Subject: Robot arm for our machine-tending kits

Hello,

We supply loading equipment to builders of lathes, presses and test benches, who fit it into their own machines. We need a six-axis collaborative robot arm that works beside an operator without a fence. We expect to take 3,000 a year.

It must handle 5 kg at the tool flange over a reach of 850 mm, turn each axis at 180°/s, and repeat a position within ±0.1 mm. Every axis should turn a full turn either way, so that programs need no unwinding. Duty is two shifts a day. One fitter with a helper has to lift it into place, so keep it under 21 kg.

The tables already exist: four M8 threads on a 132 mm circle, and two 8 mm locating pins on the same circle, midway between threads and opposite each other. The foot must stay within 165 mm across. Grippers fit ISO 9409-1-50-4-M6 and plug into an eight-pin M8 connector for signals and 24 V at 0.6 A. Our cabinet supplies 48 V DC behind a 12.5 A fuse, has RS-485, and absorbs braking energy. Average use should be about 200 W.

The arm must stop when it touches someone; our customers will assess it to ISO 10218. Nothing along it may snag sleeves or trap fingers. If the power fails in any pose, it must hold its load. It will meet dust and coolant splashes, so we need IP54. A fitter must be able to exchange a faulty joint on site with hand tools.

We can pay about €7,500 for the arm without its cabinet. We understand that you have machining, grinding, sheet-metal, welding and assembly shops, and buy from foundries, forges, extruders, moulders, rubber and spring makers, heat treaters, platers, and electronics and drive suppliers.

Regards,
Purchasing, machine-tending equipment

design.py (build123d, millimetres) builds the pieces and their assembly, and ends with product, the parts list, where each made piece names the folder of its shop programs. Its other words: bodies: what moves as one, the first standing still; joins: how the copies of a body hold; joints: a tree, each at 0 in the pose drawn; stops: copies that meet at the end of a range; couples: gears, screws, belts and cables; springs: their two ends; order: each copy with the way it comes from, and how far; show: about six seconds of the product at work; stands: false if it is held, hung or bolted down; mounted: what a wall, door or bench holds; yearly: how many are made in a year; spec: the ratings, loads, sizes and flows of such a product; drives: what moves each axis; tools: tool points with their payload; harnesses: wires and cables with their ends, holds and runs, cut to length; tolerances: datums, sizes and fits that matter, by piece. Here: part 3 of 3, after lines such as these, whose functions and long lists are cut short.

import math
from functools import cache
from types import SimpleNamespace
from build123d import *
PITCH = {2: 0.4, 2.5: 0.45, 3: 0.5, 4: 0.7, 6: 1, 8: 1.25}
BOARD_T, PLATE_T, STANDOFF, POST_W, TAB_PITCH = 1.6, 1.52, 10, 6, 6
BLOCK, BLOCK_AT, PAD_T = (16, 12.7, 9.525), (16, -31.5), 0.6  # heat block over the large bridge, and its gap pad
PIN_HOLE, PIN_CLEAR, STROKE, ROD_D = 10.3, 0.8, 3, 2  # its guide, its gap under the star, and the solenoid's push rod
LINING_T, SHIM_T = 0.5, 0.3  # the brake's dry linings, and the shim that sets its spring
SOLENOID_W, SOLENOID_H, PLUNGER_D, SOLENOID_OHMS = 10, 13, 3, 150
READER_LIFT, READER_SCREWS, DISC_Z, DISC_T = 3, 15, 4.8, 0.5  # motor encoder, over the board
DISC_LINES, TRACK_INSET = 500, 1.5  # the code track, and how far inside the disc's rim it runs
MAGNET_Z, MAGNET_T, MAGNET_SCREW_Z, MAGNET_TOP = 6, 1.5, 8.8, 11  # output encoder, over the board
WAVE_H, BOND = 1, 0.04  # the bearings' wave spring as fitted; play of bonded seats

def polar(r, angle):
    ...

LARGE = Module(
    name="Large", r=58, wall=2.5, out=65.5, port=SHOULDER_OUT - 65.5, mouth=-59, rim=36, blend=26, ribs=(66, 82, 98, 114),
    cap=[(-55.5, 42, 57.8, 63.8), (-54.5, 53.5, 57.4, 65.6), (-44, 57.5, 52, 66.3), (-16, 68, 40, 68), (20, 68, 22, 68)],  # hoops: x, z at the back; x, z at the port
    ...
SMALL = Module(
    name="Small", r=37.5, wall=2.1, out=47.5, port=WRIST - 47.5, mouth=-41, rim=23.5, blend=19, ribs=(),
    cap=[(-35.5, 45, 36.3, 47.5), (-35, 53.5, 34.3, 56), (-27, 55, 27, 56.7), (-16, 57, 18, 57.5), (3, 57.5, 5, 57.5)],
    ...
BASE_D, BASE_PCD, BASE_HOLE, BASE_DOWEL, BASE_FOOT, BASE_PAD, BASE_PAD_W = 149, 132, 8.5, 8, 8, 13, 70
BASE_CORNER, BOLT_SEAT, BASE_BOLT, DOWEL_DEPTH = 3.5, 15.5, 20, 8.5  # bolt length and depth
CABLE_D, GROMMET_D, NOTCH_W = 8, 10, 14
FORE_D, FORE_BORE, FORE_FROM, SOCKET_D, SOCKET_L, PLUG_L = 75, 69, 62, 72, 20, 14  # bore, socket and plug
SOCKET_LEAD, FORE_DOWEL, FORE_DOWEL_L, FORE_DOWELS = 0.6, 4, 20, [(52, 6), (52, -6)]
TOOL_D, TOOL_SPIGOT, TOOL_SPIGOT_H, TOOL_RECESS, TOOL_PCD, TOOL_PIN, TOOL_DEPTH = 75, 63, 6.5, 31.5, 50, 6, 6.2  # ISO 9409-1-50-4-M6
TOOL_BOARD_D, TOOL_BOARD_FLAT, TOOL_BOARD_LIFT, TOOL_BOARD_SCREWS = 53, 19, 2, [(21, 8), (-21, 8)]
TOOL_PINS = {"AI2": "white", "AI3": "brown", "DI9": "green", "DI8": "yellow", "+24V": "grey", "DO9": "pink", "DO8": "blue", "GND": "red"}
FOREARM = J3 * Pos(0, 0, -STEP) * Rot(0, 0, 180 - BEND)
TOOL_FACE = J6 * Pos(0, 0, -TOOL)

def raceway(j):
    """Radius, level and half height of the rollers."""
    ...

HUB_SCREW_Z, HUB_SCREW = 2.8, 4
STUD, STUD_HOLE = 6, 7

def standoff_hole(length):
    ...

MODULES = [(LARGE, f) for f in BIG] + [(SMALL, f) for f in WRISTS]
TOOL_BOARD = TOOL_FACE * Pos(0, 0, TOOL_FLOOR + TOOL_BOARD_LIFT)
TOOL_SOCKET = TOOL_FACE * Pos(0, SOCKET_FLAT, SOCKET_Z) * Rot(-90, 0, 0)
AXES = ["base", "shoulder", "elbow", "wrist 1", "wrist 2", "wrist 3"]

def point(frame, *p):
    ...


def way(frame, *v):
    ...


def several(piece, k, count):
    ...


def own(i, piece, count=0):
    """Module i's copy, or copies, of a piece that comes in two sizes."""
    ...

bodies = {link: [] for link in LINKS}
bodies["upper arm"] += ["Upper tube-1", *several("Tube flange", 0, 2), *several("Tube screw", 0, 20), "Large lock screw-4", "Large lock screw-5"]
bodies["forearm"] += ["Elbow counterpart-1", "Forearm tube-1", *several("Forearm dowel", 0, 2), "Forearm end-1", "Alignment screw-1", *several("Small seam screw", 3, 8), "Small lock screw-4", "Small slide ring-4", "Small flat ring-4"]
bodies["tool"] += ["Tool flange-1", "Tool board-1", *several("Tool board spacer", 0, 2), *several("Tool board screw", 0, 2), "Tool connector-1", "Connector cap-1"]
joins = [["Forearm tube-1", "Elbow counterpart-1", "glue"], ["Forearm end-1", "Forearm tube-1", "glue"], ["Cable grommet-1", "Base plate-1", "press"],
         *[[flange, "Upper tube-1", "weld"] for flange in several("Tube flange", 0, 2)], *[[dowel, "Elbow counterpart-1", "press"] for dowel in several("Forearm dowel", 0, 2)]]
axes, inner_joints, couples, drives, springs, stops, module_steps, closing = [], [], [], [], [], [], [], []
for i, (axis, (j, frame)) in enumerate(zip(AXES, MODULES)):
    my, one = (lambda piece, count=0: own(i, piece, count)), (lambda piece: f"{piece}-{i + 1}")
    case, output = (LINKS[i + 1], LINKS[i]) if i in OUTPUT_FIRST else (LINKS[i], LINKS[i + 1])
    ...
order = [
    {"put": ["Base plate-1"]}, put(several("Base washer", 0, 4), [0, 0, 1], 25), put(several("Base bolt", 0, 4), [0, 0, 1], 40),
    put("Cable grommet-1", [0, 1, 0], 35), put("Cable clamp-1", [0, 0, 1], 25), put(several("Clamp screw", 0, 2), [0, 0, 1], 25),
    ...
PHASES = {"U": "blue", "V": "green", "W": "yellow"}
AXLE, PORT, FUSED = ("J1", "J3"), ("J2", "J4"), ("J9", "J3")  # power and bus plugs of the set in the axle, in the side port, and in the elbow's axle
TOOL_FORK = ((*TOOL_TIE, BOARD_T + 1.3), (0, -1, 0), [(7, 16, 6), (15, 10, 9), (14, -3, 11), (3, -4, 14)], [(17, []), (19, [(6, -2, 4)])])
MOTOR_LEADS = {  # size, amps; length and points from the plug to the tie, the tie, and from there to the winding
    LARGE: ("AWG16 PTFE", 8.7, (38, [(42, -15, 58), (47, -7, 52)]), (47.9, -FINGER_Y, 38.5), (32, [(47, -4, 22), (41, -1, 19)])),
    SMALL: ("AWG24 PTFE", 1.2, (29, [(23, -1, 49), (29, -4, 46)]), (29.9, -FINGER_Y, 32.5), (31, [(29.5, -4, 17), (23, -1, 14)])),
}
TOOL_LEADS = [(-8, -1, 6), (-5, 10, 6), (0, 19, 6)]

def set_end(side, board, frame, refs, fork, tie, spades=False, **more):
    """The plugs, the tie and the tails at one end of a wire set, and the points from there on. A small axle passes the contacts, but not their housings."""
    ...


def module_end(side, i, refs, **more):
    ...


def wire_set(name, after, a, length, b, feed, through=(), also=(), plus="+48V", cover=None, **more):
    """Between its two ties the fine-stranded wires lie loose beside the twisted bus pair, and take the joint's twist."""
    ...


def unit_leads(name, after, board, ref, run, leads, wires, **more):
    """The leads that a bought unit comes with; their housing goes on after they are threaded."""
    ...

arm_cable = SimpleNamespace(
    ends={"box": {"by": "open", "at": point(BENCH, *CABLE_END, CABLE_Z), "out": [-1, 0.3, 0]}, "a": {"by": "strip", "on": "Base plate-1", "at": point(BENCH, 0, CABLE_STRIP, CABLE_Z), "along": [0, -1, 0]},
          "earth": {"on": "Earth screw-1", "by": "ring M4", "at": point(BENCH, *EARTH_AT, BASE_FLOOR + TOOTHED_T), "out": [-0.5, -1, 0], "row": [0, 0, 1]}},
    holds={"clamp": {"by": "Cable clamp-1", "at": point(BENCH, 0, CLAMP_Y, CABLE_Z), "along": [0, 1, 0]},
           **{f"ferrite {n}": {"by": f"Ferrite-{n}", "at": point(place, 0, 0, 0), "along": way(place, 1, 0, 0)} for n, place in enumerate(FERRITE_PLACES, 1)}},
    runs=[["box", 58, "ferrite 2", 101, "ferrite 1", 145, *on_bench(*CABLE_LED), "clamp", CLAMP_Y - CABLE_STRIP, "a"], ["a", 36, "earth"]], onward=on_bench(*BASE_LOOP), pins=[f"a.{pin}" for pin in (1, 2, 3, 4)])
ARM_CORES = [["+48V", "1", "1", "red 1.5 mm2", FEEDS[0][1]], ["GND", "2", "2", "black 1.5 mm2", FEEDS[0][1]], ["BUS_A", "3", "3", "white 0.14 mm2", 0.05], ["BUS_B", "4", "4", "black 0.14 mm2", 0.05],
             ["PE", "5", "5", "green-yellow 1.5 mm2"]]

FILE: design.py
harnesses = [
    wire_set("Arm cable", "Ferrite-2", arm_cable, 250, module_end("b", 0, AXLE, after="@base"), 0, also=[["PE", "a.5", "earth.1", "1.5 mm2 green-yellow"]],
             cables=[{"kind": "3x1.5 + 2x0.14 screened robot cable light grey", "d": CABLE_D, "from": "box", "to": "a", "cores": ARM_CORES}]),
    wire_set("Shoulder wires", "@shoulder", module_end("a", 0, PORT), 196, module_end("b", 1, AXLE), 1),
    wire_set("Upper arm wires", "@elbow", module_end("a", 1, PORT), 400, module_end("b", 2, PORT), 2, cover="braid"),
    wire_set("Forearm wires", "@wrist 1", module_end("a", 2, FUSED), 555, module_end("b", 3, PORT), 3, [point(FOREARM, 8, 0, 25), point(FOREARM, FORE_FROM, 0, 0)], plus="FUSED>+48V"),
    wire_set("Wrist 1 wires", "@wrist 2", module_end("a", 3, AXLE), 148, module_end("b", 4, PORT), 4),
    wire_set("Wrist 2 wires", "@wrist 3", module_end("a", 4, AXLE), 148, module_end("b", 5, PORT), 5),
    wire_set("Wrist 3 wires", "@wrist 3", module_end("a", 5, AXLE), 160, set_end("b", "Tool board-1", TOOL_BOARD, ("J1", "J2"), TOOL_FORK, "Tool board-1"), 6, plus="+48V>FEED"),
    unit_leads("Tool connector leads", "Tool connector-1", "Tool board-1", "J3", [40, *[point(TOOL_BOARD, *p) for p in TOOL_LEADS]],
               {"on": "Tool connector-1", "at": point(TOOL_SOCKET, 0, 0, -6), "out": way(TOOL_SOCKET, 0, 0, -1), "pins": {str(n + 1): point(TOOL_SOCKET, *polar(1.7 * (n < 7), 360 * n / 7), -6) for n in range(8)}},
               [(net, f"AWG28 {colour}", 0.01 if "I" in net else 0.6) for net, colour in TOOL_PINS.items()]),
]
for i, (j, frame) in enumerate(MODULES):
    size, amps, upper, tie, lower = MOTOR_LEADS[j]
    stretch = lambda length, led: [length, *[point(frame, *p) for p in led]]
    harnesses.append(unit_leads(f"{AXES[i].capitalize()} motor leads", f"@{AXES[i]} plate", own(i, "drive board"), "J5", [*stretch(*upper), "tie", *stretch(*lower)],
                                {"on": own(i, "winding"), "at": point(frame, j.lead_r, 0, j.stack_top + j.coil_h), "out": way(frame, 0.3, 0, 1), "row": way(frame, 0, 1, 0), "pitch": 2.2},
                                [(net, f"{size} {colour}", amps) for net, colour in PHASES.items()], holds={"tie": {"tie": f"Wire guard-{i + 1}", "at": point(frame, *tie), "along": way(frame, 0, 0, 1)}}))

# ---------------------------------------------------------------- pieces
GREY, BLUE, ALU, STEEL, BLACK = "#7c7e82 paint", "#94c6ea plastic", "aluminium", "steel", "black plastic"


def made(name, material, finish, **more):
    return {name: {"folder": name.lower().replace(" ", "_"), "material": material, "finish": finish, **more}}


def bought(name, what, material=None, finish=None, grams=None, **more):
    return {name: {"bought": what, **{k: v for k, v in dict(material=material, finish=finish, grams=grams).items() if v}, **more}}


def thread(male, d, start, end, at=(0, 0), pitch=None):
    return {"male": male, "d": d, "pitch": pitch or PITCH[d], "from": [*at, start], "to": [*at, end]}


def bought_standoff(name, length):
    return bought(name, f"hexagon standoff M3 x {length}, male-female, 5 across flats", "brass", "nickel", threads=[thread(True, 3, 0, -STUD), thread(False, 3, length, length - standoff_hole(length))])


def family(j, gear, gear_grams, motor, motor_grams, slip_spring, seam_steel):
    n, steady = j.name, f"sealed ball bearing {j.steady}, {j.axle_seat} x {j.steady_d} x {j.steady_w}"
    track = f"{DISC_LINES} lines on a track of radius {j.disc_d / 2 - TRACK_INSET:g}"
    return {
        **made(f"{n} housing", "aluminium A380", GREY, inside=ALU), **made(f"{n} cap", "PC-ABS", BLUE), **made(f"{n} gasket", "foam", "black rubber"),
        **made(f"{n} output flange", "aluminium 7075-T6", ALU), **made(f"{n} axle", "aluminium 6061-T6", ALU), **made(f"{n} bearing plate", "aluminium 6061-T6", ALU),
        **made(f"{n} slide ring", "PTFE", "grey plastic", flexible=True), **made(f"{n} flat ring", "rubber NBR", "black rubber"),
        **made(f"{n} motor shaft", "steel C45", STEEL), **made(f"{n} friction ring", "phosphor bronze", "bronze"), **made(f"{n} brake star", "spring steel", "blackened steel"),
        **made(f"{n} drive board", "FR4", "green plastic"), **made(f"{n} encoder hub", "aluminium 6061-T6", ALU), **made(f"{n} heat plate", "aluminium 5052-H32", ALU),
        **made(f"{n} thrust washer", "stainless steel 304", "stainless steel"), **made(f"{n} wire bush", "PBT-GF30", BLACK),
        **bought(f"{n} flexspline", gear, STEEL, STEEL, gear_grams[0]), **bought(f"{n} crossed roller race", gear, STEEL, STEEL, gear_grams[1]), **bought(f"{n} wave generator", gear, STEEL, STEEL, gear_grams[2]),
        **bought(f"{n} circular spline", gear, STEEL, STEEL, gear_grams[3], threads=[thread(False, j.m, j.gear_z, j.gear_z + 2 * j.m + 1, p) for p in j.ring_holes]),
        **bought(f"{n} output seal", f"radial shaft seal {j.ring_d} x {2 * raceway(j)[0] + 3:g} x {j.m}, NBR", "rubber NBR", "black rubber"),
        **bought(f"{n} shaft seal", f"radial shaft seal {j.nose_d} x {j.seal_d} x {j.seal_w}, NBR, without spring", "rubber NBR", "black rubber"),
        **bought(f"{n} stator", motor, STEEL, "blackened steel", motor_grams[0]), **bought(f"{n} winding", motor, "copper", "copper", motor_grams[1]), **bought(f"{n} rotor", motor, STEEL, "nickel", motor_grams[2]),
        **bought(f"{n} bearing inner ring", f"BEARING {j.bearing}"), **bought(f"{n} bearing outer ring", f"BEARING {j.bearing}"),
        **bought(f"{n} preload spring", f"wave spring for a {j.bearing_d} bore, free height 2.4, {2 * j.shaft_d} N at {WAVE_H}", "spring steel", STEEL, 1, flexible=True),
        **bought(f"{n} star spring", f"{slip_spring} at {j.slip_h}, for a {j.shaft_d} shaft", "spring steel", STEEL, round(j.slip_h)),
        **bought(f"{n} brake lining", f"dry friction lining {j.star_bore} x {j.slip_d} x {LINING_T}, resin-bonded aramid, friction 0.3 to 0.45 on steel", "phenolic laminate", "#5a4632 plastic"),
        **bought(f"{n} brake shim", f"shim ring DIN 988 {j.shaft_d} x {j.shim_d} x {SHIM_T}", STEEL, STEEL),
        **bought(f"{n} circlip", f"circlip DIN 471 {j.shaft_d} x {j.clip[1]}", "spring steel", "blackened steel", flexible=True),
        **bought(f"{n} encoder disc", f"optical code disc {j.disc_d}, {track}", "stainless steel 304", "chrome"),
        **bought(f"{n} encoder reader", f"optical encoder module for {track}, three channels, 3.3 V", "PBT-GF30", "#4a3f3c plastic", 3),
        **bought(f"{n} magnet ring", f"absolute encoder magnet ring {j.disc_d - 10}, two tracks, with hub", STEEL, "blackened steel",
                 threads=[{**thread(False, 2, 0, 0), "from": [j.magnet_hub / 2, 0, j.board_top + MAGNET_SCREW_Z], "to": [j.axle_seat / 2, 0, j.board_top + MAGNET_SCREW_Z]}]),
        **bought(f"{n} cap screw", f"ISO7045 M3x{j.cap_screw}", finish="stainless steel"),
        **bought(f"{n} shaft snap ring", f"snap ring SW {j.shaft_d}", "spring steel", "blackened steel", flexible=True), **bought(f"{n} bore snap ring", f"snap ring SB {j.bearing_d}", "spring steel", "blackened steel", flexible=True),
        **bought(f"{n} axle bearing inner ring", steady, STEEL, STEEL), **bought(f"{n} axle bearing outer ring", steady, STEEL, STEEL),
        **bought(f"{n} lock screw", f"ISO10642 M3x{j.lock_screw}", finish="zinc steel"),
        **bought(f"{n} flange screw", f"ISO4762 M{j.m}x{j.ring_screw}"), **bought(f"{n} gear screw", f"ISO4762 M{j.m}x{j.gear_screw}"),
        **bought(f"{n} seam screw", f"hexagon screw with captive washer ISO 10644 M{j.m} x {j.seam_screw}, {seam_steel[0]}", *seam_steel[1:], threads=[thread(True, j.m, -1, j.washer[1] - j.seam_screw)]),
        **bought_standoff(f"{n} cap standoff", j.extension),
    }


SOLENOID = f"open-frame push solenoid 48 V at 7 % duty, {SOLENOID_OHMS} ohm, 2.4 N at {STROKE} stroke, holds 3 N with 1 W"
product = {
    "name": "Six-axis collaborative robot arm, 5 kg, 850 mm",
    "yearly": 3000,
    "pieces": {
        **family(LARGE, "strain wave reducer, hat type with crossed roller bearing, size 25, 100:1, 67 N m rated, 108 mean, 157 peak, 284 in an emergency stop", (110, 480, 200, 650),
                 "frameless servo motor 82 x 24, 48 V 440 W, 3100 rpm, 1.35 N m rated at 8.7 A, 2 peak", (410, 270, 290),
                 "nested wave spring, two turns, free height 3.4, 130 N", ("class 10.9, zinc flake", STEEL, "zinc steel")),
        **family(SMALL, "strain wave reducer, hat type with crossed roller bearing, size 14, 100:1, 7.8 N m rated, 11 mean, 28 peak, 54 in an emergency stop", (40, 170, 50, 190),
                 "frameless servo motor 45 x 15, 48 V 45 W, 3100 rpm, 0.14 N m rated, 0.42 peak", (90, 60, 30),
                 "wave spring, free height 2.4, 30 N", ("A2", "stainless steel 304", "stainless steel")),
        **made("Base plate", "aluminium 6061-T6", ALU), **made("Upper tube", "aluminium 6061-T6", ALU), **made("Tube flange", "aluminium 6061-T6", ALU), **made("Elbow counterpart", "aluminium A356", GREY, inside=ALU),
        **made("Forearm tube", "aluminium 6061-T6", ALU), **made("Forearm end", "aluminium 6061-T6", ALU), **made("Tool flange", "aluminium 6061-T6", ALU), **made("Tool board", "FR4", "green plastic"),
        **made("Brake pin", "alloy steel 42CrMo4", STEEL), **made("Brake spring", "spring steel", STEEL), **made("Wire guard", "PBT-GF30", BLACK), **made("Heat block", "aluminium 6061-T6", ALU),

        **bought("Gap pad", f"self-adhesive insulating thermal gap pad, {PAD_T} thick, 3 W/mK", "silicone", "grey plastic"), **bought("Encoder socket", "surface-mount socket strip, 5 ways at 2", "PA6", "white plastic"),
        **bought("Earth screw", "ISO4762 M4x5"), **bought("Earth washer", "toothed lock washer DIN 6797 A 4.3", "spring steel", "zinc steel"), **bought("Forearm dowel", f"ISO2338 {FORE_DOWEL}x{FORE_DOWEL_L}"),
        **bought("Brake solenoid", SOLENOID, STEEL, "zinc steel", 8), **bought("Solenoid plunger", SOLENOID, STEEL, STEEL, 1),
        **bought("Output encoder head", "absolute magnetic encoder read head, SPI, 3.3 V", "PBT-GF30", BLACK, 1),
        **bought("Reader spacer", f"solder-on spacer M2.5 x {READER_LIFT}", STEEL, "tin", threads=[thread(False, 2.5, READER_LIFT, 0)]),
        **bought_standoff("Board standoff", STANDOFF), **bought("Tool board spacer", f"spacer 2.7 x 5 x {TOOL_BOARD_LIFT}", "brass", "nickel"),
        **bought("Tool connector", "M8 panel connector, 8 pins, 30 V 1.5 A, with leads", "brass", "nickel", 6, threads=[thread(True, 8, 0, -6, pitch=0.5), thread(True, 8, 2, 9, pitch=1)]),
        **bought("Connector cap", "protective cap for an M8 connector", "PA6", "white plastic", threads=[thread(False, 8, 0, 7.5, pitch=1)]),
        **bought("Cable grommet", f"cable grommet sleeve {CABLE_D} x {GROMMET_D}", "rubber NBR", "black rubber"), **bought("Cable clamp", f"slit strain relief clamp for {CABLE_D} cable", "PA6", BLACK),
        **bought("Ferrite", f"clamp-on ferrite for {CABLE_D} cable", "PA6", "#dcdcd6 plastic", 70), **bought("Base washer", "washer ISO 7092 for M8, A2", "stainless steel 304", "stainless steel"),
        **bought("Base bolt", f"ISO4762 M8x{BASE_BOLT}", finish="stainless steel"), **bought("Clamp screw", "ISO4762 M3x12"), **bought("Tube screw", "ISO4762 M4x12", finish="stainless steel"),
        **bought("Reader screw", "ISO4762 M2.5x6"), **bought("Tool board screw", "ISO4762 M2.5x8"), **bought("Magnet screw", "ISO4026 M2x2.5"),
        **bought("Hub screw", f"ISO4026 M2x{HUB_SCREW}"), **bought("Alignment screw", "ISO4026 M3x6", finish="stainless steel"),
    },
    "bodies": bodies, "joins": joins, "joints": axes + inner_joints, "couples": couples, "drives": drives, "springs": springs, "stops": stops, "order": order,
    "harnesses": harnesses,
    # The forearm tube is bonded in a fixture that holds elbow and wrist 1 parallel; both dowel holes are then reamed through counterpart and tube at once.
    "tolerances": {"together": [["Elbow counterpart", "Forearm tube"]]},
    "tools": [{"on": "Tool flange-1", "at": point(TOOL_FACE, 0, 0, 0), "payload_kg": 5}],
    "stands": False, "mounted": ["Base plate-1", *several("Base bolt", 0, 4)],
    "spec": {"grams": 18400, "volts": 48, "watts": 200, "ip": 54, "mates": [["Base plate-1", f"PCD {BASE_PCD}"], ["Tool flange-1", f"PCD {TOOL_PCD}"]]},
    "show": [
        {"move": dict(zip(AXES, pose)), "seconds": seconds} for pose, seconds in (
            ((-45, -50, 10, -42, 0, 0), 1.2), ((-45, -68, 5, -65, 0, 90), 0.7), ((20, -25, 45, -30, -70, 200), 1.4),
            ((120, -55, 25, -32, 0, -170), 2.1), ((120, -75, 20, -57, 0, -180), 0.7), ((0, 0, 0, 0, 0, 0), 1.4))],
}
